Subject: Camera crawler for drains from 250 mm

Hello,

We survey house drains and small sewers. We need our own six-wheeled, cable-fed camera crawler with a fixed forward view and its own light. We would take 20 a year. It should be a middle-priced machine that our workshop can keep running with hand tools, including its drive parts and wheels.

The smallest pipe is 250 mm bore. In it, everything except the wheels, the cable and the loose towing tackle must stay 20 mm from the wall, and the camera must look from within 30 mm of the pipe's axis. Driven on the flat, it must pass over grit 25 mm deep. To turn it in through a manhole, we need a stiff length under 500 mm, cable plug included but loose towing tackle not. One person lowers it, so please stay under 8 kg.

It must pull 30 N in a wet pipe at 0.1 m/s or more, which covers 50 m of trailing cable. The operator must be able to correct its course when it climbs the wall. It must stay put when stopped, with or without power.

Our reel stays. Its 6 mm cable has two 0.75 mm² power cores, two twisted pairs and a 3 kN braid. The surface unit has a fuse and a latching stop button, and supplies 48 V. The crawler may draw 38 W in steady running and 60 W in short peaks. One pair is for commands, the other for analogue video.

Pipes sometimes flood while we work, so it must be IP68 to 5 m of water, and we want to check each unit for leaks before it goes out. If it dies, we drag it back by the cable: allow 1000 N along the pipe. Allow 200 N at the lifting point. It gets set down hard, sometimes on one wheel, so allow 500 N on any wheel.

Regards,
Drain survey team

## Design

**What a 250 mm pipe leaves**

In a round pipe the crawler stands on the outer edges of its treads. I put those edges 81 mm from the middle. The pipe's axis then lies √(125² − 81²) = 95 mm above the plane under the wheels. The camera sits at 114.5 mm, 19 mm above the axis. The axle ends, 95 mm out, keep about 23 mm from the wall.

The grit sets the wheel size. The lowest part between the wheels is the drive chain, which hangs 31.5 mm below the axles. A 110 mm wheel would leave it 23.5 mm of clearance, too little for 25 mm of grit. A 125 mm wheel gives 31 mm, and the belly is at 46 mm. The axles are 132.5 mm apart, so only 7.5 mm is open between treads.

Width also decides where the motors go. I want worm gearmotors, because a worm holds the crawler with no brake and no power. The gearbox is 33 mm thick and stands on an 11.5 mm mount. Two side by side need 89 mm inside the hull, where one needs 45. The wheels would move out 22 mm a side, and the axle ends would come within 8 mm of the wall. So the motors lie one behind the other, and the right drive is the left one turned half round about an upright line through the middle axle. The same pieces serve both sides, and the length allows it.

**One loop for three wheels**

A motor in each wheel would mean six motors and six sealed cable entries. Gears inside the hull would stay dry, but would need six turning shafts through the wall. I choose one stainless roller chain a side, outside the hull. Only two turning shafts then need sealing, and the wheels run on fixed axles screwed into blind holes. The price is a chain in the dirt.

On the left, the drive sprocket sits between the middle and rear wheels, and the lower run climbs over it. That wraps it by 115 degrees, 3.5 of its 11 teeth. A small snub sprocket lifts the run on the other side of the middle wheel, whose wrap grows from 70 to 103 degrees. The centreline of a straight top run would lie at 89 mm, but that of the chain over the drive reaches 93 mm, so they would collide. A raised idler carries the top run over it. The idler stands on a swinging arm and is also the tensioner, with 18 mm of take-up. A steel shoe between the two runs keeps the rollers in the drive's teeth when the chain is slack.

At 30 N of pull each side needs 30 × 0.0625 / 2 = 0.94 N m at its wheels. Eleven teeth drive thirteen, so that is 0.79 N m at the gearbox, which is rated for 1.8. Rated torque on both sides would give 68 N. Unloaded, 30 rpm becomes 25.4 rpm at the wheels, or 0.17 m/s. If load took a third of that, 0.11 m/s would remain.

**Two shafts through a wet wall**

The motor drivers limit the current to 1.7 A, and so the torque to 2.6 N m. On a pitch radius of 22.5 mm that is 115 N of chain pull. A sprocket carried by the gearbox's own shaft would overhang its face by 38 mm and bend it with 4.3 N m. Instead, each sprocket has a hardened 15 mm shaft in two bearings 12 mm apart. It overhangs the outer one by 11.75 mm, so that bearing takes 115 × 23.75 / 12 = 228 N and the inner one 113 N.

Bearings and two 5 bar lip seals sit in a cartridge that passes through the wall. An Oldham coupling with a bronze ring joins shaft and gearbox, which then gives torque only. The cartridge draws out of the coupling with its bearings and lip seals in place.

**Hull, wheels and covers**

The hull must hold axle threads, bearing cartridges and flat sealing faces. A welded box would need all of these machined after welding. At 20 a year I mill it from a block of 6061-T6. Beside the motors, the side walls are 13 mm thick where they carry something and 9.5 mm where they don't. The axle holes are 11.1 mm deep and leave 1.9 mm of metal behind them. O-ring grooves are cut in the hull, so lid and end plates are flat laser-cut aluminium, 3 mm thick. The lower nose leans back 17 degrees and points the two lamps at the floor ahead.

The wheels are sintered nylon: 120 a year don't pay for a mould with split spokes and a hollow tyre. The process needs openings to let the powder out, and the tread covers them. The tread is toothed belt, glued and screwed on, so it can be renewed. Sprockets are laser-cut stainless steel. Idler and snub are acetal on stainless bushes, which water lubricates.

The stub axle is 420 stainless. With 500 N on the tread's outer edge, 45.5 mm from the hull, the thread relief of 10.4 mm sees 22,750 / 110 = 206 MPa, even if the hexagon seat gives no help. At 50 HRC this steel yields above 1,000 MPa, so even a threefold peak at the groove's corner is covered.

**Cable and electrics**

Fifty metres of two 0.75 mm² cores have 2.3 Ω, so 0.8 A loses 1.9 V. A potted converter in the hull makes 12 V. Motors, camera, lamps and controller take 2.4 + 0.1 + 0.26 + 0.05 = 2.81 A, or 34 W. Converter and controller board share a tray over the motors, with every plug open to the lid. A leak probe lies in each motor pit.

The cable passes straight through a mesh grip, whose wire eye takes the pull to a link and an M8 eye bolt. From the grip to its plug it hangs in a slack loop, so neither conductors nor plug are pulled.

**Putting it together and taking it apart**

The gearmotors go in from above, and their screws are only started. The bearing cartridges then centre the mounts through the wall, and the screws are tightened. Nose, tail, tray and wheels follow. The open chains are laid over the drive sprockets and closed on the top run, then the shoes go in between the wheels. The lid and the plugs come last. A chain can be changed with the wheels on, and once its chain is open, a wheel comes off with one nut.

**Against the request**

- 250 mm pipe: met, with about 23 mm to the wall (20 asked) and the camera 19 mm above the axis (30 allowed).
- Grit: met without the chain guards, 31 mm under the chain; to be checked again with them on.
- Stiff length: met, 420 mm from camera to cable plug, under the 500.
- Mass: estimated at 6 kg, with 8 as the limit. The pieces may add up to nearer 7, and the chain guards come on top, so it is to be weighed with them on.
- Pull and speed: the pull takes 0.79 of the rated 1.8 N m, before the friction of chain and lip seals; that friction and the speed under load are to be tested. Grip must reach 30 / 59 = 0.51 of the weight, to be tested on wet pipe. Under water the hull's 2.3 litres lift about 23 N, so I don't expect 30 N there. Ballast to make up for it would bring the crawler to at least 8.3 kg, so the buyer must be asked which need comes first.
- Steering: to be tested. The wheelbase is 265 mm and the track 142 mm, so it scrubs. I expect it to correct its course, but not to turn sharply.
- Staying put: the worms lock; holding on a slope is to be tested.
- Power: 34 W inside needs a converter of 89 per cent to stay at 38 W, with no margin. Peaks come to about 52 W of the 60 allowed. To be measured; if it draws too much, it needs a better converter.
- Reel's cable: met for the connection. Its six cores fit a six-contact socket, with commands on one pair and video on the other. The picture over 50 m is to be tested.
- IP68 to 5 m: to be tested. The lip seals are rated for ten times that pressure, and a side port allows a vacuum test of each unit.
- 1000 N recovery: met in line with the pipe. The eye bolt is the weakest link, at 140 kg or 1,370 N, and a sideways pull is not covered.
- 200 N lift: met. The lid alone sees about 121 MPa beside the eye, and yields at about 240.
- 500 N on a wheel: the axle holds; the nylon wheel and its bearings are to be tested.
- Upkeep by hand tools: met for chains, wheels, treads and gearmotors. Missed for the pressed-in bearings and seals, which need a small press. So each crawler comes with a spare wheel hub and a spare drive cartridge, bearings and seals already fitted, which hand tools can exchange, while the worn one goes out to a shop with a press; that adds to the price, and the buyer hasn't agreed to it yet.
- Price: not costed; pieces, work and spares must be added up before release.

Some weak spots are still open. The chains have no guard, so the stop button must be latched before anyone handles the crawler. A forgotten button can cost a finger, so before release each side needs a fixed, screwed-on guard that keeps fingers from where the chain meets its sprockets, through the spokes too, and that comes off with the wheels on. That need is missed. What has to be worked out is a guard that slides out past the wheel hubs and lets the idler rise 24.5 mm as the chain wears. It has 6 mm above the grit and barely 5 mm between chain and tyres, of which the drive shaft and the idler bushes already take 3, so its fit is to be tried, and it adds mass. There is no clutch: a caught tread can overload a worm wheel, and a dead crawler is dragged on locked wheels. Each drive needs a slipping clutch or a cheap part that shears first. Peak torque is above the gearbox's rating, and nothing yet keeps it short: the maker must confirm 2.6 N m, or the current limit must come down. Nothing here is built for explosive gas. Each crawler therefore comes with a portable gas detector, to be hung down the manhole at the pipe's mouth: the 48 V stays off until it reads clear, and goes off at its alarm. It can't sense gas 50 m up the pipe, so pipes where that can't be ruled out need an explosion-protected crawler, which is another and dearer machine. Which pipes those are is a question to the buyer. The model still lacks the chain guards.

design.py (build123d, millimetres) builds the pieces and their assembly, and ends with product, the parts list, where each made piece names the folder of its shop programs. Its other words: bodies: what moves as one, the first standing still; joins: how the copies of a body hold; joints: a tree, each at 0 in the pose drawn; holds_by: the pair that keeps a setting, or hand, or load; couples: gears, screws, belts and cables; rolls: how it runs on the floor; cables: drawn only; order: each copy with the way it comes from, and how far; show: about six seconds of the product at work; slack: loose by nature, but captive; along: threaded on before the wire is fixed; yearly: how many are made in a year; spec: the ratings, loads, sizes and flows of such a product; drives: what moves each axis; tools: tool points with their payload; tolerances: datums, sizes and fits that matter, by piece. Part 1 of 3:

FILE: design.py
"""Six-wheel tethered pipe inspection crawler. The nose points to -y, and +x is its left side."""
import math

from build123d import *


# Body
LENGTH, WIDTH = 355, 72  # over plates and cladding
BELLY_Z, KNEE_Z, RIM_Z = 46, 100, 139
RAKE = 17  # the lower nose leans back from the knee
PLATE_T, CLAD_T = 3, 0.5
HALF = WIDTH / 2 - CLAD_T
LID_Z = RIM_Z + PLATE_T
SCREW_X = 31.5
LID_SCREW_Y, LID_SCREW_PITCH, LID_SCREW_ROWS = 45, 68, 5
NOSE_SCREW_UP = (7, 30)  # from the knee
LAMP_PLATE_L, LAMP_SCREW_DOWN = 57, (5.5, 28.5, 51.5)
SEAM = 0.5  # each plate stops this far from the knee
TAIL_SCREW_Z = (54, 92, 130)
CLEAR = {3: 3.4, 4: 4.3, 5: 5.5, 6: 6.4, 8: 8.5}  # clearance holes
PITCH = {3: 0.5, 4: 0.7, 5: 0.8, 6: 1, 8: 1.25}  # ISO metric coarse
THREAD_TIP, RELIEF = 0.8, 2  # chamfer and relief groove of turned threads
LEAD_IN, EDGE = 0.5, 0.3  # chamfers of seats, and of small parts

# Chain, ISO 606 no. 081: one loop a side. Its connecting link is closed on the open top run, with the clip outward.
CHAIN_PITCH, ROLLER_D, CHAIN_INSIDE, CHAIN_WIDTH = 12.7, 7.75, 3.3, 10.2
LINK_H, LINK_WAIST, LINK_T, CHAIN_PIN_D = 9.9, 6.6, 1, 3.66
LINKS, DRIVE_TEETH, SNUB_TEETH = 62, 11, 9
TEETH, TOOTH_H, SPROCKET_T = 13, 2, 2.5  # of wheels and raised idler; the tips stand over the pitch circle
WHEEL_X, CARRIER_T = 53.5, 3.5  # the face of a wheel's inner boss, and the flange between it and its sprocket
SPROCKET_X = WHEEL_X - CARRIER_T - SPROCKET_T
CHAIN_X = SPROCKET_X + SPROCKET_T / 2

# Axes
WHEEL_D = 125
AXLE_Z, FRONT_Y, AXLE_PITCH = WHEEL_D / 2, 54.5, 132.5
AXLE_YS = [FRONT_Y + k * AXLE_PITCH for k in range(3)]
MID_Y = AXLE_YS[1]
DRIVE_Y, DRIVE_Z = MID_Y + 55, AXLE_Z + 8  # the lower run climbs over the drive's sprocket and wraps it by 115 degrees
SNUB_Y, SNUB_Z = 110, 58  # it climbs over the snub too, and so wraps the middle wheel's sprocket by 103 degrees
WHEEL_TURNS = (166, 63, 124)  # where each wheel's first spoke points

# Tensioner: the raised idler stands on an arm. It is lifted from above, and a key reaches the arm's two screws through the middle wheel's spokes.
PIVOT_Y, PIVOT_Z, LOCK_R = MID_Y + 16, AXLE_Z + 29, 32
ARM_L, ARM_SET, ARM_SWING = 64, 11, (9, 35)  # degrees over the level; from ARM_SET on it takes up 18 mm, 2.3 % of the chain
ARM_T, ARM_R, FOOT_T, FOOT_R = 6, 7, 1, 5.5  # its foot clamps on the bare hull and holds it clear of the cladding
IDLER_X = HALF + FOOT_T + ARM_T
IDLER_HUB, IDLER_BORE, IDLER_PLAY, IDLER_FLOAT = 22, 14, 0.15, 0.2  # acetal on a stainless bush, which water lubricates
BUSH_L, BUSH_BRIM, BUSH_BRIM_T, BUSH_SINK, BUSH_SEAT = WHEEL_X - IDLER_X, 17, 3.5, 10.5, 6.5
SNUB_SPACER = (CLEAR[6], 18, IDLER_X - HALF)  # bore, outside, length

# Chain shoe: it goes in last, between two wheels, and stands in a pocket of its own shape. Its places are along the top run and up from the drive's axis.
SHOE_FROM, SHOE_TO, SHOE_H, SHOE_R, SHOE_GAP, SHOE_SCREW = -9, 16, 10, 1.5, 0.5, (13.3, 27.9)
SHOE_T, SHOE_DEEP, SHOE_PLAY = 20, 3, 0.05

# Inside of the hull
ROOM_W, ROOM_R, ROOM_FRONT, ROOM_REAR = 52, 11, 14, 344
DECK_Z, FLOOR_Z = 98, 49  # the ledge that carries the tray, and the floor of the two pits under it
PIT_W, RIB_FROM, RIB_TO = 45, 186, 200  # each pit holds a gearmotor, and a rib parts them
BAY_SPANS = [(64, 102), (118, 164), (287, 310)]  # where the left wall carries nothing, the pits reach out to the mouth's width
CORD, GROOVE_W, GROOVE_DEEP, GROOVE_LAND = 1.5, 2, 1.15, 1  # face grooves for 1.5 mm O-rings
SCREW_THREAD, ARM_THREAD, AXLE_THREAD, AXLE_DRILL = 7, 8.5, 9.5, 11.1  # depths of the blind M3, M6 and M12 x 1 threads, and of the last one's flat hole
WALL_X, NEST_D = PIT_W / 2, 28  # the pits' side walls, and the H7 bore through wall and gearbox mount that takes a bearing housing
SINK_D, SINK_DEEP = 7.5, 5.5  # the spot face of each gearbox screw centres its bonded seal
PORT_Y, PORT_Z, PORT_AF, PORT_HEAD = 258, 124, 12, 4  # M8 x 1 leak-test port
PORT_THREAD_L = 8

# Camera and lamps
CAMERA_UP, CAMERA_D, CAMERA_HEAD = 14.5, 28, 4.5
FLANGE_WAIST, COLLAR_H, EAR_X, EAR_D, EAR_T, EAR_SINK, EAR_SINK_D = 30, 6, 22.5, 14, 5, 3, 6
CAMERA_THREAD, CAMERA_THREAD_L, CAMERA_NECK, CAMERA_L = 20, 8, 18.4, 26  # M20 x 1
CAMERA_RING, CAMERA_HOLE = 22, 20  # O-ring's bore, and the hole in the hull
MOUTH_D, BEZEL, GLASS_D, GLASS_T, GLASS_Z = 22, 1, 16, 2, 0.7
MODULE_D, MODULE_L = 14, 28
GLASS_SEAT, MODULE_BORE = GLASS_D + 0.1, MODULE_D + 0.1  # room for the glue
LAMP_X, LAMP_DOWN, LAMP_D, LAMP_H, LAMP_LENS, LAMP_SEAM = 13.5, 28.5, 22, 7.5, 16, 3
LAMP_STEM, LAMP_STEM_L, LAMP_RING = 10, 14, 14  # M10 x 1
LAMP_WAY_W, LAMP_WAY_H, LAMP_WAY_DEEP = 48, 28, 27

# Top
COVER_Y, COVER_L, COVER_W, COVER_T, COVER_SCREW_X = 64, 282, 53, 5, 25
POST_R = 6.5  # the rim and its O-ring curve in round the cover's two screws, which so stay outside the seal
PAD_Y, PAD_L, PAD_W, PAD_T, PAD_R, PAD_SCREW_YS = 329, 62, 44, 4, 14, (309, 339)
PAD_SINK = 6.8  # ISO 10642 M3
NUT_POCKET, NUT_POCKET_DEEP = (7.5, 5.7, 1.6), 3.5  # under the cover, holds an ISO 4032 M3 nut from turning
EYE_Y, EYE_SPAN, EYE_ROD, EYE_TOP = 199, 16, 4.5, 168
EYE_FOOT_Z, EYE_THREAD_L = 133.5, 19  # M5
EYE_HOLE, EYE_SINK_D, EYE_SINK = 5.3, 9.1, 0.5  # under the lid, a spot face centres each leg's bonded seal on its drilled hole
EYE_LEG = EYE_TOP - EYE_FOOT_Z - EYE_SPAN / 2 - EYE_ROD / 2

# Tail
BULKHEAD_Z, BULKHEAD_WAY, BULKHEAD_RING, TETHER_D = 94, 22, 14, 6  # the tether's socket
BULKHEAD_STEM, BULKHEAD_STEM_L, BULKHEAD_AF, BULKHEAD_T = 12, 12, 20, 6  # M12 x 1
BARREL_D, BARREL_L, BARREL_BORE, TETHER_PLUG_L = 16, 16, 11, 54  # M16 x 1 for the plug's locking ring; lengths from the tail plate
TAIL_RING, TOW_SEAL = 24, 14  # bores of the two O-rings under the tail plate
TOW_Z, TOW_ROLL, TOW_RING_UP, WASHER_T = 128, 35, 18, 1  # DIN 580 M8 on a bonded seal
BAIL_ROD, BAIL_R, BAIL_STRAIGHT, BAIL_GAP = 6, 14, 40, 11
SLEEVE_AF, SLEEVE_L = 10, 17
BAIL_YAW, BAIL_DROOP, BAIL_LEAN, BAIL_OUT, BAIL_ASIDE, BAIL_UP = 49, 7, 27, 15.9, 5, 11
THIMBLE_AT, THIMBLE_RISE, THIMBLE_ROLL = (43.7, 3.9, 1), 13, 41
THIMBLE_W, THIMBLE_T = 10, 1
THIMBLE_NOSE, THIMBLE_BELLY, THIMBLE_L, THROAT_AT = 9, (25, 16), 39, 45
ROPE_D, ROPE_SLEEVE, CLIP_AT, TIE_AT = 3, 6, 49.5, 56.5  # the cable grip's eye of wire rope, and its sleeve in the thimble
CLIP_ROD, CLIP_SPAN, CLIP_REACH, SADDLE_T = 3.5, 8.5, 14, 3.5  # DIN 741, 3 mm
GRIP_AT, GRIP_L, GRIP_ASIDE, MESH_D, MESH_L = 80, 14, (-3, -5.5), 8, 170  # the grip's ferrule, and beside it the mesh that holds the tether

# Wheels, measured outward from the face of the inner boss
RIM_D, TREAD_W, TREAD_FROM, TREAD_BACK = 112, 20, 7.5, 3
LUGS, LUG_ROOT, LUG_TIP, TREAD_JOINT = 34, 5.6, 3.8, 0.3
TYRE_IN, TYRE_OUT, DISH_D, WELL_D, RIM_LAND = 5.5, 31, 79, 73, 1
TYRE_CROWN, TYRE_WALL, TYRE_WEB, ESCAPE_D = 3, 2.2, 2, 5  # the tyre is hollow; the tread covers the holes that let the powder out
HUB_D, HUB_L, HUB_HOLE, HUB_FACE, HUB_FOOT, HUB_BLENDS = 39, 30, 18, 29, 42, (10, 20)  # the dome runs from its face to its foot, and flows on into the spokes
SPOKES, SPOKE_W, SPOKE_SLOT, SPOKE_ROOT, SPOKE_BACK, SPOKE_AT_HUB, SPOKE_AT_RIM, SPOKE_ROUND = 7, 7.5, 3.5, 4.5, 12, 26, 23.5, 0.5
BOSS_D, BOSS_L, BOLT_CIRCLE, INSERT_D, INSERT_L, INSERT_HOLE = 43, 9, 34, 4, 6, 8
TREAD_PILOT, TREAD_PILOT_DEEP, TREAD_BOSS = 2.2, 8, 7

# Hubs: a greased aluminium tube with a bearing and a lip seal at each end
BEARING, LIP_SEAL, SEAL_GAP = (10, 22, 6), (14, 22, 5), 1  # 6900; the seals run on lands of 50 HRC, ground
CARRIER_D, CARRIER_TUBE, CARRIER_L, CARRIER_BORE, CARRIER_SEAT = 40, 26, 34, 15, 21.99
PLATE_BORE, HUB_PLAY, SLIDING_FIT = 26.1, 0.2, 0.02  # the sprocket's bore; the wheel's play on the tube; what comes off a still ring's journal
SEAT_DEEP = LEAD_IN + LIP_SEAL[2] + SEAL_GAP + BEARING[2]
SEAT_RELIEF, STACK_BAND = 0.2, 0.05  # the outer seat is this much deeper, so the nut clamps no balls; plus or minus on each seat's depth and on the spacer
OUTER_SHOULDER = CARRIER_L - SEAT_DEEP - SEAT_RELIEF
BEARING_XS = (SPROCKET_X + SEAT_DEEP - BEARING[2], SPROCKET_X + CARRIER_L - SEAT_DEEP)
BEARING_SPACER = (BEARING[0] + 0.2, LIP_SEAL[0], CARRIER_L - 2 * SEAT_DEEP)  # bore, outside, length; the tube's bore keeps it centred
AXLE_AF, AXLE_HEXAGON, AXLE_STUD, AXLE_IN, AXLE_OUT, AXLE_THREAD_L = 19, 6, 12, 8.5, 59.5, 12  # M12 x 1 into the hull, M8 for the nut
AXLE_SEAT, AXLE_JOURNAL = BEARING_XS[0] - HALF, BEARING_XS[1] + BEARING[2] - LEAD_IN - HALF
LIP_LEAD, LIP_LEAD_L, ROOT_R = 0.6, 1.6, 0.5  # the 20 degree cone on which a seal's lip rides up, and the radius where a hardened land meets its shoulder
CAP_D, CAP_NECK, CAP_L, AXLE_HOLE = 19, 9, 10, 8.2

# Drives: each sprocket's shaft runs in two bearings of its own, which take the chain's pull: 228 N on the outer and 113 N on the inner at peak
GEARBOX, GEARBOX_BOSS = (58, 40, 33), 13
GEARBOX_END, GEARBOX_HOLES, MOTOR_D, MOTOR_L, ENCODER_D, ENCODER_L = 18, (48, 30), 31.5, 52, 22, 8
MOTOR_SHAFT, MOTOR_IN, MOTOR_OUT, MOTOR_FLAT, MOTOR_FLAT_L = 8, 31, 11, 7, 9
MOTOR_X, BOSS_HOLE = 11, GEARBOX_BOSS + 0.1  # the gearbox's face; the hole in its mount centres it by its boss
MOUNT_T, MOUNT_RIM, MOUNT_FLOOR, MOUNT_KEY_HOLE = WALL_X - MOTOR_X, 4, 1.2, 7
MOUNT_WINDOW, MOUNT_WINDOW_AT = (19, 20, 4.5), -26.5  # it saves weight
DRIVE_BEARING, SHAFT_SEAL, OUTER_SEAL = (15, 24, 5), (15, 22, 5), (15, 26, 5)  # 6802, and the two pressure lip seals
HOUSING_T, HOUSING_NECK, HOUSING_WEB, HOUSING_BORE, HOUSING_NOSE, HOUSING_MOUTH = 3, 30, 1, 20, 2.5, 25.6
HOUSING_WAIST, HOUSING_EAR_X, HOUSING_EAR_D = 32, 18.5, 8  # its flange leaves the gearbox's screws free
HOUSING_RING, HOUSING_RING_X = 25, 31  # the O-ring between housing and hull
CLIP_GROOVE, CLIP_SLOT, CLIP_T = 14.3, 1.1, 1  # DIN 471 15 x 1
SHAFT_SEAL_X = WALL_X + DRIVE_BEARING[2] + HOUSING_WEB
DRIVE_BEARING_XS = (WALL_X, SHAFT_SEAL_X + SHAFT_SEAL[2] + SEAL_GAP)
CIRCLIP_X = DRIVE_BEARING_XS[1] + DRIVE_BEARING[2]
OUTER_SEAL_X = CIRCLIP_X + CLIP_T + LEAD_IN
SHAFT_D, SHAFT_X, SHAFT_END, SHAFT_COLLAR, SHAFT_SPIGOT = DRIVE_BEARING[0], 14.5, 57, 17, 12
SHAFT_FLATS, SHAFT_THREAD, SHAFT_NECK, CUT_PLAY = 10.2, 10, 1.5, 0.25  # M10 x 1

# Oldham coupling: a bronze ring slides one way on the hub's tongue and the other way on the drive shaft's dogs, so the gearbox gives torque only
COUPLING_X, COUPLING_FLOAT, COUPLING_PLAY = MOTOR_X + MOTOR_OUT - MOTOR_FLAT_L, 0.5, 0.05
COUPLING_D, COUPLING_BRIM, COUPLING_CORE, TONGUE_W, TONGUE_END = 17, 1, 10.8, 11, 6.2
SOCKET_LAND, SOCKET_RELIEF, SET_SCREW_AT, SET_SCREW_L = 5.4, 2.2, 3.2, 4  # an M4 set screw presses the whole flat of the motor's shaft onto the land
RING_D, RING_T, RING_CORNER, NOTCH_FLOOR = 27, 5, 1.6, 7.8
DOG_W, DOG_L, DOG_BORE, SHAFT_HEAD, SHAFT_HEAD_T = 5, 5, 20, 25, 2

# Electrics: all on a tray over the gearmotors, with every socket open to the lid
TRAY_FROM, TRAY_TO, TRAY_T, TRAY_GAP, TRAY_SCREW_X, TRAY_SCREW_Y = 46, 311, 1.5, 0.5, 6, RIB_FROM + 4  # the leads come up past its two ends
STANDOFF_D, STANDOFF_L = 4.2, 6
BOARD_Y, BOARD_W, BOARD_L, BOARD_T, BOARD_R, BOARD_HOLE_PITCH = 114, 44, 130, 1.6, 2, (36, 122)
BOARD_Z, TRAY_TOP = DECK_Z + STANDOFF_L, DECK_Z + TRAY_T
CONVERTER_Y, CONVERTER, CONVERTER_HOLES, CONVERTER_EAR = 262, (32, 48, 20), 58, 2.5
PROBE, PROBE_H = (15, 320), 5  # one on the floor of each pit
CLIP_H, CLIP_X, CLIP_YS = 3.5, 18.5, (303, 221)  # cable clips on both sides of the converter
PLUG_H, POWER_PLUG_H, PLUG_PITCH, POWER_PITCH, POWER_PIN, PIN_ROW = 10, 16, 2.5, 3.96, 1.7, 0.5  # mated JST XH and VH
SOCKETS = {"power": (7, 170), "rear probe": (-8, 170), "tether": (-11, 154), "left motor": (9, 136), "right motor": (-9, 92),
           "camera": (11, 76), "front probe": (-12, 73), "left lamp": (8, 60), "right lamp": (-8, 60)}

UP, DOWN = (Align.CENTER, Align.CENTER, Align.MIN), (Align.CENTER, Align.CENTER, Align.MAX)
FLIP = Rot(180, 0, 0)
NOSE = Pos(0, 0, KNEE_Z) * Rot(90, 0, 0)
SLOPE = Pos(0, 0, KNEE_Z) * Rot(90 + RAKE, 0, 0)
TAIL = Location(Plane((0, LENGTH, 0), (-1, 0, 0), (0, 1, 0)))
# Two gearboxes don't fit side by side in the hull: the right drive is the left one turned half round
SIDES = [Location(), Pos(0, 2 * MID_Y, 0) * Rot(0, 0, 180)]

LID_SCREWS = [(s * SCREW_X, LID_SCREW_Y + k * LID_SCREW_PITCH) for s in (1, -1) for k in range(LID_SCREW_ROWS)]
NOSE_SCREWS = [(s * SCREW_X, up) for s in (1, -1) for up in NOSE_SCREW_UP]
LAMP_SCREWS = [(s * SCREW_X, -down) for s in (1, -1) for down in LAMP_SCREW_DOWN]
TAIL_SCREWS = [(s * SCREW_X, z) for s in (1, -1) for z in TAIL_SCREW_Z]
EAR_SCREWS = [(s * EAR_X, CAMERA_UP) for s in (1, -1)]
LAMPS = [(s * LAMP_X, -LAMP_DOWN) for s in (1, -1)]
COVER_SCREWS = [(s * COVER_SCREW_X, EYE_Y) for s in (1, -1)]
EYE_LEGS = [(0, EYE_Y + s * EYE_SPAN / 2) for s in (-1, 1)]
PAD_SCREWS = [(0, y) for y in PAD_SCREW_YS]
TRAY_SCREWS = [(s * TRAY_SCREW_X, TRAY_SCREW_Y) for s in (1, -1)]
BOARD_HOLES = [(a * BOARD_HOLE_PITCH[0] / 2, b * BOARD_HOLE_PITCH[1] / 2) for a in (-1, 1) for b in (-1, 1)]
CONVERTER_SCREWS = [(0, CONVERTER_Y + s * CONVERTER_HOLES / 2) for s in (-1, 1)]
TRAY_STUDS = [(x, BOARD_Y + y) for x, y in BOARD_HOLES] + CONVERTER_SCREWS
CABLE_CLIPS = [(s * CLIP_X, y) for s in (1, -1) for y in CLIP_YS]
GEARBOX_SCREWS = [(GEARBOX_END - GEARBOX[0] / 2 + a * GEARBOX_HOLES[0] / 2, b * GEARBOX_HOLES[1] / 2) for a in (-1, 1) for b in (1, -1)]
HOUSING_SCREWS = [(s * HOUSING_EAR_X, 0) for s in (1, -1)]
ARM_SCREWS = [(PIVOT_Y, PIVOT_Z), (PIVOT_Y - LOCK_R, PIVOT_Z)]


def polar(r, angle):
    return r * math.cos(math.radians(angle)), r * math.sin(math.radians(angle))


IDLER_Y, IDLER_Z = PIVOT_Y - polar(ARM_L, ARM_SET)[0], PIVOT_Z + polar(ARM_L, ARM_SET)[1]
HUB_SCREWS = [polar(BOLT_CIRCLE / 2, 120 * k) for k in range(3)]


def on_sides(y, z, x, turn=0):
    """A place on the left side, with its z pointing outward, and its twin on the right."""
    return [side * Location(Plane.YZ) * Pos(y, z, x) * Rot(0, 0, turn) for side in SIDES]


def on_drives(x, spots=((0, 0),), turn=180):
    """Turned half round, each motor points to its end of the hull."""
    return [place * Pos(*spot) for place in on_sides(DRIVE_Y, DRIVE_Z, x, turn) for spot in spots]


def on_idlers(x, turn=0):
    return on_sides(IDLER_Y, IDLER_Z, x, turn)


def on_snubs(x, turn=0):
    return on_sides(SNUB_Y, SNUB_Z, x, turn)


def on_arm_screws(x):
    return [on_sides(*spot, x)[s] for s in (0, 1) for spot in ARM_SCREWS]


def on_axles(x):
    return [on_sides(y, AXLE_Z, x)[s] for s in (0, 1) for y in AXLE_YS]


def on_face(face, spots, z=0):
    return [face * Pos(*spot, z) for spot in spots]


def hull_side():
    """The hull's outline in y and z."""
    knee = KNEE_Z + PLATE_T * math.tan(math.radians(RAKE / 2))
    chin = PLATE_T + (knee - BELLY_Z) * math.tan(math.radians(RAKE))
    return [(PLATE_T, RIM_Z), (PLATE_T, knee), (chin, BELLY_Z), (LENGTH - PLATE_T, BELLY_Z), (LENGTH - PLATE_T, RIM_Z)]


def core_hole(size):
    return round(size - PITCH[size], 1)


def drill_depth(size, thread):
    return round(thread + 1.5 * PITCH[size] + 0.2, 1)


def turned(*points):
    """A solid of revolution about z from the (radius, z) corners of its half section."""
    with BuildPart() as solid:
        with BuildSketch(Plane.XZ):
            Polygon(*points, align=None)
        revolve(axis=Axis.Z)
    return solid.part


def ring(bore, outside, low, high):
    return turned((bore / 2, low), (outside / 2, low), (outside / 2, high), (bore / 2, high))


def tapped_hole(size, thread):
    """A blind thread down from z = 0, with its tapping hole and the drill's point."""
    core, deep = core_hole(size) / 2, drill_depth(size, thread)
    return turned((0, 0), (0, -deep - core * math.tan(math.radians(20))), (core, -deep), (core, -thread), (size / 2, -thread), (size / 2, 0))


def pitch_r(teeth):
    return CHAIN_PITCH / 2 / math.sin(math.pi / teeth)


def chain_run(wheels, links):
    """A chain anticlockwise round sprockets (y, z, teeth; negative outside the loop), its slack shared by the straight runs:
    its pins, and the angle of a pin on each sprocket."""
    spots, radii, steps = [Vector(y, z) for y, z, _ in wheels], [pitch_r(teeth) for *_, teeth in wheels], [360 / teeth for *_, teeth in wheels]
    spans = [b - a for a, b in zip(spots, spots[1:] + spots[:1])]
    tilts = [math.asin((a - b) / span.length) for a, b, span in zip(radii, radii[1:] + radii[:1], spans)]
    outward = [math.degrees(math.atan2(span.Y, span.X) + tilt) - 90 for span, tilt in zip(spans, tilts)]
    runs = [span.length * math.cos(tilt) for span, tilt in zip(spans, tilts)]
    wraps = [(outward[k] - outward[k - 1]) % math.copysign(360, step) / step for k, step in enumerate(steps)]
    pitch = sum(runs) / (links - sum(wraps))
    pins, gaps, at = [], [], 0.5
    for k, (spot, r, step) in enumerate(zip(spots, radii, steps)):
        gaps.append(outward[k - 1] + at * step + (180 if r < 0 else 0))
        while at < wraps[k]:
            pins.append(spot + Vector(*polar(r, outward[k - 1] + at * step)))
            at += 1
        at -= wraps[k]
        while at < runs[k] / pitch:
            pins.append(spot + Vector(*polar(r, outward[k])) + Vector(*polar(at * pitch, outward[k] + 90)))
            at += 1
        at -= runs[k] / pitch
    return pins, gaps


CHAIN_PINS, (FRONT_GAP, SNUB_GAP, MID_GAP, DRIVE_GAP, REAR_GAP, IDLER_GAP) = chain_run([
    (FRONT_Y, AXLE_Z, TEETH), (SNUB_Y, SNUB_Z, -SNUB_TEETH), (MID_Y, AXLE_Z, TEETH), (DRIVE_Y, DRIVE_Z, -DRIVE_TEETH), (AXLE_YS[2], AXLE_Z, TEETH), (IDLER_Y, IDLER_Z, TEETH)], LINKS)

DRIVE_TURN = DRIVE_GAP + 360 / DRIVE_TEETH * round((270 - DRIVE_GAP) * DRIVE_TEETH / 360)  # by whole teeth, until the coupling's set screw points up

# The shoe lies under the top run, which falls to the rear wheel; RUN_UP is that run's distance from the drive's axis.
RUN_FALL = math.degrees(math.atan2(IDLER_Z - AXLE_Z, AXLE_YS[2] - IDLER_Y))
RUN_UP = pitch_r(TEETH) + Vector(AXLE_YS[2] - DRIVE_Y, AXLE_Z - DRIVE_Z).dot(Vector(*polar(1, 90 - RUN_FALL)))


def on_shoes(x, spots=((0, 0),)):
    return on_drives(x, spots, -RUN_FALL)


def clocked(gap, wanted):
    """Angles of a wheel and of its sprocket: the teeth mesh, and the three screws allow steps of a third of a tooth."""
    thirds = round((wanted - gap) * 3 * TEETH / 360)
    wheel = gap + thirds * 360 / (3 * TEETH)
    return wheel, wheel - 120 * (thirds % 3)


CLOCKS = [clocked(gap, wanted) for gap, wanted in zip((FRONT_GAP, MID_GAP, REAR_GAP), WHEEL_TURNS)] * 2


def on_wheels(x, spots=((0, 0),)):
    return [place * Rot(0, 0, clock[0]) * Pos(*spot) for place, clock in zip(on_axles(x), CLOCKS) for spot in spots]


def on_tread(angle, z=TREAD_FROM + TREAD_W / 2):
    return Rot(0, 0, angle) * Pos(RIM_D / 2, 0, z) * Rot(0, 90, 0)


SET_SCREWS = [place * Rot(0, -90, 0) * Pos(0, 0, MOTOR_SHAFT / 2 + SET_SCREW_L) for place in on_drives(COUPLING_X + SET_SCREW_AT, turn=DRIVE_TURN)]
TREAD_SCREWS = [on_tread(angle) for angle in (0, 180 - 360 / LUGS, 180 + 360 / LUGS)]  # one in the belt's middle, one at each end
CAMERA = NOSE * Pos(0, CAMERA_UP)
BULKHEAD = TAIL * Pos(0, BULKHEAD_Z)
TOW = TAIL * Pos(0, TOW_Z)
LAMP_WAY = SLOPE * Pos(0, -LAMP_DOWN, -PLATE_T)
FACE_RINGS = [(CAMERA, CAMERA_RING), (BULKHEAD, TAIL_RING), (TOW, TOW_SEAL)]
PORT = on_sides(PORT_Y, PORT_Z, HALF)[0]
TOW_RING = (0, LENGTH + WASHER_T + TOW_RING_UP, TOW_Z)
BAIL = Pos(*TOW_RING) * Rot(0, 0, 90 - BAIL_YAW) * Pos(BAIL_OUT, BAIL_ASIDE, BAIL_UP) * Rot(0, BAIL_DROOP, 0) * Rot(90 - BAIL_LEAN, 0, 0)
THIMBLE = BAIL * Pos(*THIMBLE_AT) * Rot(0, 0, THIMBLE_RISE) * Rot(90 - THIMBLE_ROLL, 0, 0)


# Hull and plates

def rim_outline(margin):
    """The mouth of the hull, grown by margin."""
    with BuildSketch() as outline:
        with Locations((0, (ROOM_FRONT + ROOM_REAR) / 2)):
            RectangleRounded(ROOM_W, ROOM_REAR - ROOM_FRONT, ROOM_R)
        with Locations(*COVER_SCREWS):
            Circle(POST_R, mode=Mode.SUBTRACT)
        fillet(outline.vertices().filter_by_position(Axis.Y, EYE_Y - POST_R, EYE_Y + POST_R), ROOM_R)
        if margin:
            offset(amount=margin)
    return outline.sketch


def lamp_way(margin):
    with BuildSketch() as outline:
        SlotOverall(LAMP_WAY_W + 2 * margin, LAMP_WAY_H + 2 * margin)
    return outline.sketch


def shoe_outline(margin):
    with BuildSketch() as outline:
        with Locations((SHOE_FROM, RUN_UP - LINK_H / 2 - SHOE_GAP)):
            Rectangle(SHOE_TO - SHOE_FROM, SHOE_H, align=(Align.MIN, Align.MAX))
        Circle(pitch_r(DRIVE_TEETH) + LINK_H / 2 + SHOE_GAP, mode=Mode.SUBTRACT)
        fillet(outline.vertices(), SHOE_R)
        if margin:
            offset(amount=margin)
    return outline.sketch


PITS = [(0, 2 * MID_Y - ROOM_REAR, RIB_FROM), (0, RIB_TO, ROOM_REAR)]  # middle in x, from y, to y
BAYS = [(s * (ROOM_W - PIT_W) / 2, *sorted(MID_Y + s * (y - MID_Y) for y in span)) for s in (1, -1) for span in BAY_SPANS]


def make_hull():
    with BuildPart() as hull:
        with BuildSketch(Plane.YZ):
            Polygon(*hull_side(), align=None)
        extrude(amount=HALF, both=True)
        # the room: straight walls down to the deck, and the two pits
        extrude(Pos(0, 0, DECK_Z) * rim_outline(0), RIM_Z - DECK_Z, dir=(0, 0, 1), mode=Mode.SUBTRACT)
        with BuildSketch(Plane.XY.offset(FLOOR_Z)):
            for x, front, rear in PITS + BAYS:
                with Locations((x, (front + rear) / 2)):
                    RectangleRounded(PIT_W, rear - front, ROOM_R)
        extrude(amount=DECK_Z - FLOOR_Z, mode=Mode.SUBTRACT)
        # grooves of the O-rings; lid and plates seat on metal
        for outline, place in ((rim_outline, Pos(0, 0, RIM_Z)), (lamp_way, LAMP_WAY)):
            groove = place * (outline(GROOVE_LAND + GROOVE_W) - outline(GROOVE_LAND))
            extrude(groove, GROOVE_DEEP, dir=-Plane(place).z_dir, mode=Mode.SUBTRACT)
        for place, bore in FACE_RINGS:
            with Locations(place):
                add(ring(bore, bore + 2 * GROOVE_W, -PLATE_T - GROOVE_DEEP, 0), mode=Mode.SUBTRACT)
        # ways through the end walls
        with Locations(CAMERA):
            Cylinder(CAMERA_HOLE / 2, ROOM_FRONT + 1, align=DOWN, mode=Mode.SUBTRACT)
        extrude(LAMP_WAY * lamp_way(0), -LAMP_WAY_DEEP, mode=Mode.SUBTRACT)
        with Locations(BULKHEAD):
            Cylinder(BULKHEAD_WAY / 2, LENGTH - ROOM_REAR + 1, align=DOWN, mode=Mode.SUBTRACT)
        with Locations(TOW):
            Cylinder(8 / 2, LENGTH - ROOM_REAR + 1, align=DOWN, mode=Mode.SUBTRACT)
        # ways through the side walls
        wall = HALF - WALL_X
        with Locations(*on_drives(HALF)):
            CounterSinkHole(NEST_D / 2, NEST_D / 2 + LEAD_IN, wall, 90)
        with Locations(*on_drives(HALF, GEARBOX_SCREWS)):
            CounterBoreHole(CLEAR[4] / 2, SINK_D / 2, SINK_DEEP, wall)
        with Locations(PORT):
            Hole(8 / 2, wall)
        for place in on_shoes(HALF):
            extrude(place * shoe_outline(SHOE_PLAY), SHOE_DEEP, dir=-Plane(place).z_dir, mode=Mode.SUBTRACT)
        # blind threads
        for size, depth, places in (
                (3, SCREW_THREAD, on_face(Location(), LID_SCREWS + COVER_SCREWS, RIM_Z) + on_face(Location(), TRAY_SCREWS, DECK_Z)),
                (3, SCREW_THREAD, on_face(NOSE, NOSE_SCREWS + EAR_SCREWS, -PLATE_T) + on_face(SLOPE, LAMP_SCREWS, -PLATE_T) + on_face(TAIL, TAIL_SCREWS, -PLATE_T)),
                (3, SCREW_THREAD, on_drives(HALF, HOUSING_SCREWS) + on_shoes(HALF - SHOE_DEEP, [SHOE_SCREW])),
                (6, ARM_THREAD, on_arm_screws(HALF) + on_snubs(HALF))):
            with Locations(*places):
                add(tapped_hole(size, depth), mode=Mode.SUBTRACT)
        with Locations(*on_axles(HALF)):
            CounterBoreHole((AXLE_STUD - 1) / 2, AXLE_STUD / 2, AXLE_THREAD, AXLE_DRILL)
    return hull.part


def flat_plate(width, low, high, thickness, holes, corner=0.5):
    """A rectangle from y = low to high, with round holes given as (diameter, places)."""
    with BuildPart() as plate:
        with BuildSketch():
            with Locations((0, (low + high) / 2)):
                RectangleRounded(width, high - low, corner)
            for diameter, places in holes:
                with Locations(*places):
                    Circle(diameter / 2, mode=Mode.SUBTRACT)
        extrude(amount=thickness)
    return plate.part


def make_lid():
    with BuildPart() as lid:
        add(flat_plate(WIDTH, 0, LENGTH, PLATE_T, [(CLEAR[3], LID_SCREWS + COVER_SCREWS)], 1))
        with Locations(*[place * FLIP for place in on_face(Location(), EYE_LEGS)]):
            CounterBoreHole(EYE_HOLE / 2, EYE_SINK_D / 2, EYE_SINK)
    return lid.part


def make_nose_plate():
    return flat_plate(WIDTH, SEAM, RIM_Z - KNEE_Z - 0.2, PLATE_T, [(CLEAR[3], NOSE_SCREWS + EAR_SCREWS), (CAMERA_THREAD + 0.4, [(0, CAMERA_UP)])])


def make_lamp_plate():
    return flat_plate(WIDTH, -LAMP_PLATE_L, -SEAM, PLATE_T, [(CLEAR[3], LAMP_SCREWS), (LAMP_STEM + 0.3, LAMPS)])


def make_tail_plate():
    return flat_plate(WIDTH, BELLY_Z, RIM_Z - 0.2, PLATE_T, [(CLEAR[3], TAIL_SCREWS), (BULKHEAD_STEM + 0.3, [(0, BULKHEAD_Z)]), (CLEAR[8], [(0, TOW_Z)])])


def flange_outline(waist, ear_x, ear_d):
    """Two ears, joined to a round waist by tangents."""
    lean = math.degrees(math.acos((waist - ear_d) / 2 / ear_x))
    (cx, cy), (ex, ey) = polar(waist / 2, lean), polar(ear_d / 2, lean)
    with BuildSketch() as outline:
        with BuildLine():
            for s in (1, -1):
                ThreePointArc((-s * cx, s * cy), (0, s * waist / 2), (s * cx, s * cy))
                Line((s * cx, s * cy), (s * (ear_x + ex), s * ey))
                ThreePointArc((s * (ear_x + ex), s * ey), (s * (ear_x + ear_d / 2), 0), (s * (ear_x + ex), -s * ey))
                Line((s * (ear_x + ex), -s * ey), (s * cx, -s * cy))
        make_face()
    return outline.sketch


def arm_foot(start, end, margin):
    """The sector between the arm's pivot and its slot, grown by margin."""
    with BuildSketch() as outline:
        with BuildLine():
            slot = CenterArc((0, 0), LOCK_R, start, end - start)
            Polyline(slot @ 1, (0, 0), slot @ 0)
        make_face()
        offset(amount=margin)
    return outline.sketch


def cladding(s):
    """The sheet of one side, open over every screw and seat."""
    swing = ARM_SWING[1] - ARM_SWING[0]
    with BuildSketch() as openings:
        with Locations(*[(y, AXLE_Z) for y in AXLE_YS]):
            Circle(AXLE_AF / 2 + 2)
        with Locations((DRIVE_Y, DRIVE_Z)):
            add(flange_outline(HOUSING_WAIST + 1, HOUSING_EAR_X, HOUSING_EAR_D + 1))
        with Locations(*[(DRIVE_Y - y, DRIVE_Z - z) for y, z in GEARBOX_SCREWS]):
            Circle(SINK_D / 2 + 1)
        with Locations(Location((DRIVE_Y, DRIVE_Z), -RUN_FALL)):
            add(shoe_outline(0.5))
        with Locations((SNUB_Y, SNUB_Z)):
            Circle(SNUB_SPACER[1] / 2 + 0.5)
        with Locations((PIVOT_Y, PIVOT_Z)):
            add(arm_foot(180 - swing, 180 + swing, FOOT_R + 0.5))
        if s:
            mirror(about=Plane.YZ.offset(MID_Y), mode=Mode.REPLACE)
        else:
            with Locations((PORT_Y, PORT_Z)):
                Circle(PORT_AF / 2 + 1.25)
    with BuildPart() as sheet:
        with BuildSketch():
            Polygon(*hull_side(), align=None)
            add(openings.sketch, mode=Mode.SUBTRACT)
        extrude(amount=CLAD_T)
    return sheet.part


def make_left_cladding():
    return cladding(0)


def make_right_cladding():
    return cladding(1)


def make_top_cover():
    with BuildPart() as cover:
        add(flat_plate(COVER_W, COVER_Y, COVER_Y + COVER_L, COVER_T, [(CLEAR[5], EYE_LEGS), (CLEAR[3], PAD_SCREWS)], 1))
        with BuildSketch():  # the two screws stand in open notches
            with Locations(*[(x + math.copysign(2, x), y) for x, y in COVER_SCREWS]):
                SlotCenterToCenter(4, CLEAR[3])
        extrude(amount=COVER_T, mode=Mode.SUBTRACT)
        with BuildSketch():
            with Locations(*PAD_SCREWS):
                RectangleRounded(*NUT_POCKET)
        extrude(amount=NUT_POCKET_DEEP, mode=Mode.SUBTRACT)
    return cover.part


def make_rear_pad():
    with BuildPart() as pad:
        with BuildSketch():
            RectangleRounded(PAD_W, PAD_L, PAD_R)
        extrude(amount=PAD_T)
        chamfer(pad.faces().sort_by(Axis.Z)[-1].edges(), LEAD_IN)
        with Locations(*[(x, y - PAD_Y, PAD_T) for x, y in PAD_SCREWS]):
            CounterSinkHole(CLEAR[3] / 2, PAD_SINK / 2, counter_sink_angle=90)
    return pad.part


def make_lifting_eye():
    with BuildPart() as eye:
        with BuildLine(Plane.YZ) as path:
            Line((-EYE_SPAN / 2, 0), (-EYE_SPAN / 2, EYE_LEG))
            ThreePointArc((-EYE_SPAN / 2, EYE_LEG), (0, EYE_LEG + EYE_SPAN / 2), (EYE_SPAN / 2, EYE_LEG))
            Line((EYE_SPAN / 2, EYE_LEG), (EYE_SPAN / 2, 0))
        with BuildSketch():
            with Locations((0, -EYE_SPAN / 2)):
                Circle(EYE_ROD / 2)
        sweep(path=path.line)
        with Locations((0, -EYE_SPAN / 2), (0, EYE_SPAN / 2)):
            Cylinder(5 / 2, EYE_THREAD_L, align=UP)  # rolled M5
    return eye.part


def make_tray():
    """It fills the hull's mouth and lies on the deck."""
    with BuildPart() as tray:
        with BuildSketch():
            add(rim_outline(-TRAY_GAP))
            with Locations((0, (TRAY_FROM + TRAY_TO) / 2)):
                RectangleRounded(ROOM_W - 2 * TRAY_GAP, TRAY_TO - TRAY_FROM, 4, mode=Mode.INTERSECT)
            for diameter, places in ((CLEAR[3], TRAY_SCREWS), (STANDOFF_D, TRAY_STUDS)):
                with Locations(*places):
                    Circle(diameter / 2, mode=Mode.SUBTRACT)
        extrude(amount=TRAY_T)
    return tray.part


def make_controller_board():
    x, y = SOCKETS["power"]
    pins = [(x + s * POWER_PITCH / 2, y - BOARD_Y + PIN_ROW) for s in (1, -1)]
    return flat_plate(BOARD_W, -BOARD_L / 2, BOARD_L / 2, BOARD_T, [(3.2, BOARD_HOLES), (POWER_PIN, pins)], BOARD_R)


# Camera

def make_camera_flange():
    with BuildPart() as flange:
        extrude(flange_outline(FLANGE_WAIST, EAR_X, EAR_D), EAR_T, dir=(0, 0, 1))
        chamfer(flange.edges().group_by(Axis.Z)[-1], LEAD_IN)
        Cylinder(CAMERA_D / 2, COLLAR_H, align=UP)
        chamfer(flange.edges().group_by(Axis.Z)[-1], LEAD_IN)
        Hole(CAMERA_THREAD / 2)
        with Locations((EAR_X, 0, EAR_T), (-EAR_X, 0, EAR_T)):
            CounterBoreHole(CLEAR[3] / 2, EAR_SINK_D / 2, EAR_SINK)
        for level in (0, COLLAR_H - GROOVE_DEEP):  # an O-ring in each face
            with BuildSketch(Plane.XY.offset(level)):
                Circle(CAMERA_RING / 2 + GROOVE_W)
                Circle(CAMERA_RING / 2, mode=Mode.SUBTRACT)
            extrude(amount=GROOVE_DEEP, mode=Mode.SUBTRACT)
    return flange.part


def make_camera_body():
    """The head seats on z = 0; the window looks along +z."""
    head, neck, thread, bore, seat, sill = CAMERA_D / 2, CAMERA_NECK / 2, CAMERA_THREAD / 2, MODULE_BORE / 2, GLASS_SEAT / 2, GLASS_Z
    return turned((bore, -CAMERA_L), (neck - LEAD_IN, -CAMERA_L), (neck, LEAD_IN - CAMERA_L), (neck, -CAMERA_THREAD_L), (thread, thread - neck - CAMERA_THREAD_L),
                  (thread, -RELIEF), (neck, -RELIEF), (neck, 0), (head, 0), (head, CAMERA_HEAD - BEZEL), (head - BEZEL, CAMERA_HEAD), (MOUTH_D / 2, CAMERA_HEAD),
                  (MOUTH_D / 2 - BEZEL, sill + GLASS_T), (seat, sill + GLASS_T), (seat, sill), (bore, sill))


# Wheels

def make_wheel():
    """Hub, spokes and hollow tyre in one piece of sintered nylon."""
    rim, dish, well, hub, edge = RIM_D / 2, DISH_D / 2, WELL_D / 2, HUB_D / 2, TREAD_FROM + TREAD_W
    bore, floor, middle = (CARRIER_TUBE + HUB_PLAY) / 2, SPROCKET_X + CARRIER_L + HUB_PLAY - WHEEL_X, TREAD_FROM + TREAD_W / 2
    with BuildPart() as wheel:
        with BuildSketch(Plane.XZ):  # the hub, which slides over the sprocket carrier's tube, and the dished disc that the spokes are cut from
            with BuildLine():
                FilletPolyline((HUB_HOLE / 2, HUB_L), (HUB_FACE / 2, HUB_L), (HUB_FOOT / 2, SPOKE_AT_HUB), (dish - 2, SPOKE_AT_RIM), radius=HUB_BLENDS)
                Polyline((HUB_HOLE / 2, HUB_L), (HUB_HOLE / 2, floor), (bore, floor), (bore, LEAD_IN), (bore + LEAD_IN, 0), (BOSS_D / 2, 0), (BOSS_D / 2, BOSS_L),
                         (hub - 0.5, SPOKE_BACK), (dish - 2, SPOKE_BACK), (dish - 2, SPOKE_AT_RIM))
            make_face()
        revolve(axis=Axis.Z)
        with BuildSketch(mode=Mode.PRIVATE) as window:
            Circle(dish)
            Circle(hub, mode=Mode.SUBTRACT)
            Polygon((0, 0), (RIM_D, 0), polar(RIM_D, 360 / SPOKES), align=None, mode=Mode.INTERSECT)
            with PolarLocations(0, SPOKES):
                Rectangle(RIM_D, SPOKE_W, align=(Align.MIN, Align.CENTER), mode=Mode.SUBTRACT)
            fillet(window.vertices().sort_by_distance((0, 0, 0))[:2], SPOKE_ROOT)
            with Locations((hub + 0.5, 0)):
                SlotOverall(dish - hub, SPOKE_SLOT, align=(Align.MIN, Align.CENTER))  # the split of a spoke
        with BuildSketch(Plane.XY.offset(SPOKE_BACK)):
            with PolarLocations(0, SPOKES):
                add(window.sketch)
        extrude(amount=HUB_L, mode=Mode.SUBTRACT)
        fillet([edge for edge in wheel.edges(Select.NEW) if min((edge @ 0).Z, (edge @ 1).Z) > SPOKE_BACK + 1], SPOKE_ROUND)
        with BuildSketch(mode=Mode.PRIVATE) as hollows:
            inner, outer = well + 1 + TYRE_WALL, rim - TYRE_CROWN
            Polygon((inner, TYRE_IN + TYRE_WALL), (rim - 6, TYRE_IN + TYRE_WALL), (outer, TREAD_FROM + 1.5), (outer, edge - 1.5), (rim - 10, TYRE_OUT - TYRE_CROWN), (inner, TYRE_OUT - TYRE_WALL), align=None)
            with Locations((0, middle)):
                Rectangle(RIM_D, TYRE_WEB, mode=Mode.SUBTRACT)
            fillet(hollows.vertices(), 1.5)
        with BuildSketch(Plane.XZ):  # rim and tyre, with a seam between them and two hollows
            with BuildLine():
                Line((rim, TREAD_FROM), (rim, edge))
                RadiusArc((rim, edge), (dish + 2, TYRE_OUT), -32)
                Polyline((dish + 2, TYRE_OUT), (dish + EDGE, TYRE_OUT), (dish, TYRE_OUT - EDGE), (dish - EDGE, TYRE_OUT), (dish - RIM_LAND, TYRE_OUT), (well + 1, TYRE_OUT - 2.5),
                         (well, SPOKE_BACK), (well + 1, TYRE_IN + 2), (dish - RIM_LAND, TYRE_IN), (rim - 6, TYRE_IN))
                RadiusArc((rim - 6, TYRE_IN), (rim, TREAD_FROM), -10)
            make_face()
            add(hollows.sketch, mode=Mode.SUBTRACT)
        revolve(axis=Axis.Z)
        with Locations(*HUB_SCREWS):
            Cylinder(INSERT_D / 2, INSERT_HOLE, align=UP, mode=Mode.SUBTRACT)
        with Locations(*[place * Pos(0, 0, -1) for place in TREAD_SCREWS]):
            Cylinder(TREAD_BOSS / 2, TREAD_PILOT_DEEP + 1, align=DOWN)
        with Locations(*TREAD_SCREWS):
            Hole(TREAD_PILOT / 2, TREAD_PILOT_DEEP)
        with Locations(*[on_tread(30 + 60 * k, middle + s * TREAD_W / 4) for k in range(6) for s in (1, -1)]):
            Hole(ESCAPE_D / 2, TYRE_CROWN + 2)
    return wheel.part


def make_tread():
    """A length of toothed belt, teeth outward, as it lies butted round the tyre."""
    root, tip = RIM_D / 2 + TREAD_BACK, WHEEL_D / 2
    with BuildPart() as tread:
        with BuildSketch(mode=Mode.PRIVATE) as lug:
            foot = root - 0.5
            Polygon((foot, -LUG_ROOT / 2), (tip, -LUG_TIP / 2), (tip, LUG_TIP / 2), (foot, LUG_ROOT / 2), align=None)
            fillet(lug.vertices().group_by(Axis.X)[-1], 1)
        with BuildSketch():
            Circle(root)
            with PolarLocations(0, LUGS, start_angle=180 / LUGS):
                add(lug.sketch)
            Circle(RIM_D / 2, mode=Mode.SUBTRACT)
            Rectangle(tip, TREAD_JOINT, align=(Align.MAX, Align.CENTER), mode=Mode.SUBTRACT)
        extrude(amount=TREAD_W)
        with Locations(*[Pos(0, 0, -TREAD_FROM) * place * Pos(0, 0, TREAD_BACK) for place in TREAD_SCREWS]):
            Hole(3 / 2, TREAD_BACK + 1)
    return tread.part


def make_stub_axle():
    """The hexagon seats on the hull at z = 0; beyond it come the seal's land, the bearings' journal and the nut's thread."""
    stud, land, journal, r, tip = AXLE_STUD / 2, LIP_SEAL[0] / 2, (BEARING[0] - SLIDING_FIT) / 2, 8 / 2, THREAD_TIP
    with BuildPart() as axle:
        add(turned((0, -AXLE_IN), (stud - tip, -AXLE_IN), (stud, tip - AXLE_IN), (stud, -RELIEF), (stud - tip, -RELIEF), (stud - tip, 0), (land, 0),
                   (land, AXLE_SEAT - LIP_LEAD_L), (land - LIP_LEAD, AXLE_SEAT), (journal, AXLE_SEAT), (journal, AXLE_JOURNAL - (journal - r)),
                   (r, AXLE_JOURNAL), (r, AXLE_OUT - tip), (r - tip, AXLE_OUT), (0, AXLE_OUT)))
        with BuildSketch():
            RegularPolygon(AXLE_AF / 2, 6, major_radius=False)
        extrude(amount=AXLE_HEXAGON)
        fillet(axle.edges().filter_by(GeomType.CIRCLE).filter_by_position(Axis.Z, AXLE_HEXAGON - EDGE, AXLE_HEXAGON + EDGE), ROOT_R)
    return axle.part


def sleeve(bore, outside, length):
    r, big = bore / 2, outside / 2
    return turned((r, EDGE), (r + EDGE, 0), (big - EDGE, 0), (big, EDGE), (big, length - EDGE), (big - EDGE, length), (r + EDGE, length), (r, length - EDGE))


def make_bearing_spacer():
    return sleeve(*BEARING_SPACER)

def make_hub_washer():
    """Its neck bears on the inner ring and is the land of the outer seal; its brim keeps mud off that seal."""
    r, land = AXLE_HOLE / 2, LIP_SEAL[0] / 2
    with BuildPart() as washer:
        add(turned((r, 0), (land - LIP_LEAD, 0), (land, LIP_LEAD_L), (land, CAP_NECK), (CAP_D / 2, CAP_NECK), (CAP_D / 2, CAP_L), (r, CAP_L)))
        fillet(washer.edges().filter_by(GeomType.CIRCLE).group_by(Axis.Z)[-2].sort_by(SortBy.RADIUS)[0], ROOT_R)
    return washer.part


def make_sprocket_carrier():
    """The hub's tube; z = 0 is its end toward the hull. The inner bearing is pressed against the shoulder in the middle; the outer one, by both its rings, against the spacer."""
    tube, flange, seat, bore, end, top = CARRIER_TUBE / 2, CARRIER_D / 2, CARRIER_SEAT / 2, CARRIER_BORE / 2, CARRIER_L, SPROCKET_T + CARRIER_T
    with BuildPart() as carrier:
        add(turned((seat + LEAD_IN, 0), (tube - EDGE, 0), (tube, EDGE), (tube, SPROCKET_T), (flange, SPROCKET_T), (flange, top), (tube, top), (tube, end - EDGE), (tube - EDGE, end),
                   (seat + LEAD_IN, end), (seat, end - LEAD_IN), (seat, OUTER_SHOULDER), (bore, OUTER_SHOULDER), (bore, SEAT_DEEP), (seat, SEAT_DEEP), (seat, LEAD_IN)))
        with Locations(*HUB_SCREWS):
            Hole(CLEAR[3] / 2)
    return carrier.part


def tip_d(teeth):
    return round(2 * (pitch_r(teeth) + TOOTH_H))


def sprocket_outline(teeth):
    """ISO 606 teeth; a gap points along +x."""
    r, seat, flank, spread = pitch_r(teeth), ROLLER_D / 2 + 0.15, 0.12 * ROLLER_D * (teeth + 2), 62 - 45 / teeth
    lip = Vector(r, 0) + Vector(*polar(seat, 180 - spread))
    centre = Vector(r, 0) + Vector(*polar(seat + flank, 180 - spread))
    with BuildSketch() as gap:
        with BuildLine():
            side = CenterArc(centre, flank, -spread, 25)
            mirror(side, Plane.XZ)
            ThreePointArc(lip, (r - seat, 0), (lip.X, -lip.Y))
            Polyline(side @ 1, (2 * r, 0), ((side @ 1).X, -(side @ 1).Y))
        make_face()
    with BuildSketch() as outline:
        Circle(tip_d(teeth) / 2)
        with PolarLocations(0, teeth):
            add(gap.sketch, mode=Mode.SUBTRACT)
    return outline.sketch


def make_wheel_sprocket():
    with BuildPart() as sprocket:
        extrude(sprocket_outline(TEETH), SPROCKET_T, dir=(0, 0, 1))
        Hole(PLATE_BORE / 2)
        with Locations(*HUB_SCREWS):
            Hole(CLEAR[3] / 2)
    return sprocket.part


# Drives

def make_drive_sprocket():
    with BuildPart() as sprocket:
        extrude(sprocket_outline(DRIVE_TEETH), SPROCKET_T, dir=(0, 0, 1))
        with BuildSketch():
            Circle((SHAFT_SPIGOT + CUT_PLAY) / 2)
            Rectangle(SHAFT_FLATS + CUT_PLAY, 2 * SHAFT_SPIGOT, mode=Mode.INTERSECT)
        extrude(amount=SPROCKET_T, mode=Mode.SUBTRACT)
    return sprocket.part


MOUNT = (GEARBOX_HOLES[0] + 2 * MOUNT_RIM, GEARBOX_HOLES[1] + 2 * MOUNT_RIM, MOUNT_RIM)
MOUNT_AT, KEY_HOLE_AT = GEARBOX_END - GEARBOX[0] / 2, COUPLING_X + SET_SCREW_AT - MOTOR_X


def make_gearbox_mount():
    """It stands between gearbox and wall, and houses the coupling. The bearing housing's nose centres it, and its floor the gearbox."""
    with BuildPart() as mount:
        with BuildSketch():
            with Locations((MOUNT_AT, 0)):
                RectangleRounded(*MOUNT)
            with Locations((MOUNT_WINDOW_AT, 0)):
                RectangleRounded(*MOUNT_WINDOW, mode=Mode.SUBTRACT)
            with Locations(*GEARBOX_SCREWS):
                Circle(CLEAR[4] / 2, mode=Mode.SUBTRACT)
        extrude(amount=MOUNT_T)
        with Locations((0, 0, MOUNT_T)):
            CounterSinkHole(NEST_D / 2, NEST_D / 2 + LEAD_IN, MOUNT_T - MOUNT_FLOOR, 90)
        with Locations(FLIP):
            CounterSinkHole(BOSS_HOLE / 2, BOSS_HOLE / 2 + EDGE, MOUNT_FLOOR, 90)
        with Locations(Pos(0, -MOUNT[1] / 2, KEY_HOLE_AT) * Rot(90, 0, 0)):
            Hole(MOUNT_KEY_HOLE / 2, MOUNT[1] / 2)  # for the set screw's key
    return mount.part


SOCKET_R, SOCKET_FLAT = (MOTOR_SHAFT + COUPLING_PLAY) / 2, MOTOR_FLAT - MOTOR_SHAFT / 2


def socket_outline():
    """The D of the motor's shaft; the round corners that a mill leaves lie beyond the ends of its flat."""
    with BuildSketch() as outline:
        Circle(SOCKET_R)
        with Locations((SOCKET_FLAT + MOTOR_SHAFT / 2, 0)):
            Rectangle(MOTOR_SHAFT, MOTOR_SHAFT, mode=Mode.SUBTRACT)
        with Locations((SOCKET_FLAT - SOCKET_RELIEF / 2, 0)):
            SlotCenterToCenter(SOCKET_LAND, SOCKET_RELIEF, rotation=90)
    return outline.sketch


def make_coupling_hub():
    """It takes the whole length of the motor shaft's flat, and stops at its end. Its brim keeps the ring off the mount."""
    r, core, end = COUPLING_D / 2, COUPLING_CORE / 2, MOTOR_FLAT_L
    with BuildPart() as hub:
        add(turned((0, 0), (r, 0), (r, TONGUE_END - EDGE), (r - EDGE, TONGUE_END), (core, TONGUE_END), (core, end), (0, end)))
        with Locations(*[(0, s * (TONGUE_W + COUPLING_D) / 2, COUPLING_BRIM) for s in (1, -1)]):
            Box(COUPLING_D, COUPLING_D, end, align=UP, mode=Mode.SUBTRACT)
        extrude(socket_outline(), end, dir=(0, 0, 1), mode=Mode.SUBTRACT)
        chamfer(hub.faces().sort_by(Axis.Z)[0].inner_wires()[0].edges(), EDGE)
        with Locations(Pos(-r, 0, SET_SCREW_AT) * Rot(0, -90, 0)):
            Hole(4 / 2, r)
    return hub.part


RING_WINDOW = (COUPLING_D + 2 * COUPLING_FLOAT, TONGUE_W + COUPLING_PLAY, RING_CORNER)


def ring_outline():
    with BuildSketch() as outline:
        Circle(RING_D / 2)
        with PolarLocations(NOTCH_FLOOR + RING_D / 4, 2, start_angle=90):
            RectangleRounded(RING_D / 2, DOG_W + COUPLING_PLAY, RING_CORNER, mode=Mode.SUBTRACT)
    return outline.sketch


def make_coupling_ring():
    """Its window slides on the tongue, and its two notches, square to that, on the dogs."""
    with BuildPart() as slider:
        with BuildSketch():
            add(ring_outline())
            RectangleRounded(*RING_WINDOW, mode=Mode.SUBTRACT)
        extrude(amount=RING_T)
        chamfer(slider.faces().filter_by(Axis.Z).edges(), EDGE)
    return slider.part


SHAFT_SHOULDER, SHAFT_GROOVE, SHAFT_RECESS = WALL_X - SHAFT_X, CIRCLIP_X - SHAFT_X, COUPLING_CORE + 2 * COUPLING_FLOAT
SHAFT_SEAT, SHAFT_SEAT_END, SHAFT_L = SPROCKET_X - SHAFT_X, SPROCKET_X + SPROCKET_T - 0.4 - SHAFT_X, SHAFT_END - SHAFT_X


def make_drive_shaft():
    """Its head carries the coupling's two dogs. Both bearings and both seals lie on one ground diameter, between its collar and the circlip or the sprocket."""
    r, head, collar, spigot, thread, groove = (d / 2 for d in (SHAFT_D, SHAFT_HEAD, SHAFT_COLLAR, SHAFT_SPIGOT, SHAFT_THREAD, CLIP_GROOVE))
    back, tip = DOG_L + SHAFT_HEAD_T, THREAD_TIP
    with BuildPart() as shaft:
        add(turned((0, 0), (head - EDGE, 0), (head, EDGE), (head, back), (collar, back), (collar, SHAFT_SHOULDER), (r, SHAFT_SHOULDER),
                   (r, SHAFT_GROOVE), (groove, SHAFT_GROOVE), (groove, SHAFT_GROOVE + CLIP_SLOT), (r, SHAFT_GROOVE + CLIP_SLOT),
                   (r, SHAFT_SEAT - LIP_LEAD_L), (r - LIP_LEAD, SHAFT_SEAT), (spigot, SHAFT_SEAT), (spigot, SHAFT_SEAT_END - EDGE),
                   (spigot - EDGE, SHAFT_SEAT_END), (thread - tip, SHAFT_SEAT_END), (thread - tip, SHAFT_SEAT_END + SHAFT_NECK), (thread, SHAFT_SEAT_END + SHAFT_NECK),
                   (thread, SHAFT_L - tip), (thread - tip, SHAFT_L), (0, SHAFT_L)))
        with Locations(FLIP):
            CounterBoreHole(SHAFT_RECESS / 2, DOG_BORE / 2, DOG_L, SHAFT_SHOULDER)
        with Locations(*[(s * (DOG_W + SHAFT_HEAD) / 2, 0, 0) for s in (1, -1)]):
            Box(SHAFT_HEAD, SHAFT_HEAD, DOG_L, align=UP, mode=Mode.SUBTRACT)
        with Locations(*[(s * (SHAFT_FLATS / 2 + 1), 0, SHAFT_SEAT) for s in (1, -1)]):
            Box(2, SHAFT_SPIGOT, SHAFT_L, align=UP, mode=Mode.SUBTRACT)
    return shaft.part


HOUSING_PILOT, HOUSING_GROOVE, HOUSING_L = NEST_D - 0.05, NEST_D - 2 * GROOVE_DEEP, OUTER_SEAL_X + OUTER_SEAL[2] + LEAD_IN - HALF
HOUSING_TIP, HOUSING_RING_AT = WALL_X - HOUSING_NOSE - HALF, HOUSING_RING_X - HALF


def housing_bores():
    """The steps of the housing's bore, from its nose inward and from its neck inward; the web lies between the two."""
    seat, seal, outer = DRIVE_BEARING[1] / 2, SHAFT_SEAL[1] / 2, OUTER_SEAL[1] / 2
    first, second, step, web = (x - HALF for x in (*DRIVE_BEARING_XS, OUTER_SEAL_X, SHAFT_SEAL_X))
    return ([(HOUSING_MOUTH / 2, HOUSING_TIP), (HOUSING_MOUTH / 2, first), (seat + EDGE, first), (seat, first + EDGE), (seat, web - HOUSING_WEB)],
            [(outer + LEAD_IN, HOUSING_L), (outer, HOUSING_L - LEAD_IN), (outer, step), (seat + EDGE, step), (seat, step - EDGE), (seat, second),
             (seal + EDGE, second), (seal, second - EDGE), (seal, web)])


def make_bearing_housing():
    """A cartridge through the wall, with z = 0 on the hull's side. From the inside: bearing, web, seal, bearing, seal; the bearings' seats are H7."""
    bore, pilot, neck, (inner, outer) = HOUSING_BORE / 2, HOUSING_PILOT / 2, HOUSING_NECK / 2, housing_bores()
    with BuildPart() as housing:
        extrude(flange_outline(HOUSING_WAIST, HOUSING_EAR_X, HOUSING_EAR_D), HOUSING_T, dir=(0, 0, 1))
        Hole(pilot)
        with Locations(*HOUSING_SCREWS):
            Hole(CLEAR[3] / 2)
        add(turned((pilot - LEAD_IN, HOUSING_TIP), (pilot, HOUSING_TIP + LEAD_IN), (pilot, 0), (neck, 0), (neck, HOUSING_L - LEAD_IN), (neck - LEAD_IN, HOUSING_L),
                   *outer, (bore, outer[-1][1]), (bore, inner[-1][1]), *reversed(inner)))
        add(ring(HOUSING_GROOVE, NEST_D, HOUSING_RING_AT - GROOVE_W / 2, HOUSING_RING_AT + GROOVE_W / 2), mode=Mode.SUBTRACT)
    return housing.part


# Idlers

IDLER_L, IDLER_TEETH_AT = BUSH_L - 2 * IDLER_FLOAT, SPROCKET_X - IDLER_X - IDLER_FLOAT


def idler(teeth):
    with BuildPart() as sprocket:
        with BuildSketch(Plane.XY.offset(IDLER_TEETH_AT)):
            add(sprocket_outline(teeth))
            Circle(IDLER_BORE / 2, mode=Mode.SUBTRACT)
        extrude(amount=SPROCKET_T)
        add(sleeve(IDLER_BORE, IDLER_HUB, IDLER_L))
    return sprocket.part


def make_idler_sprocket():
    return idler(TEETH)


def make_snub_sprocket():
    return idler(SNUB_TEETH)
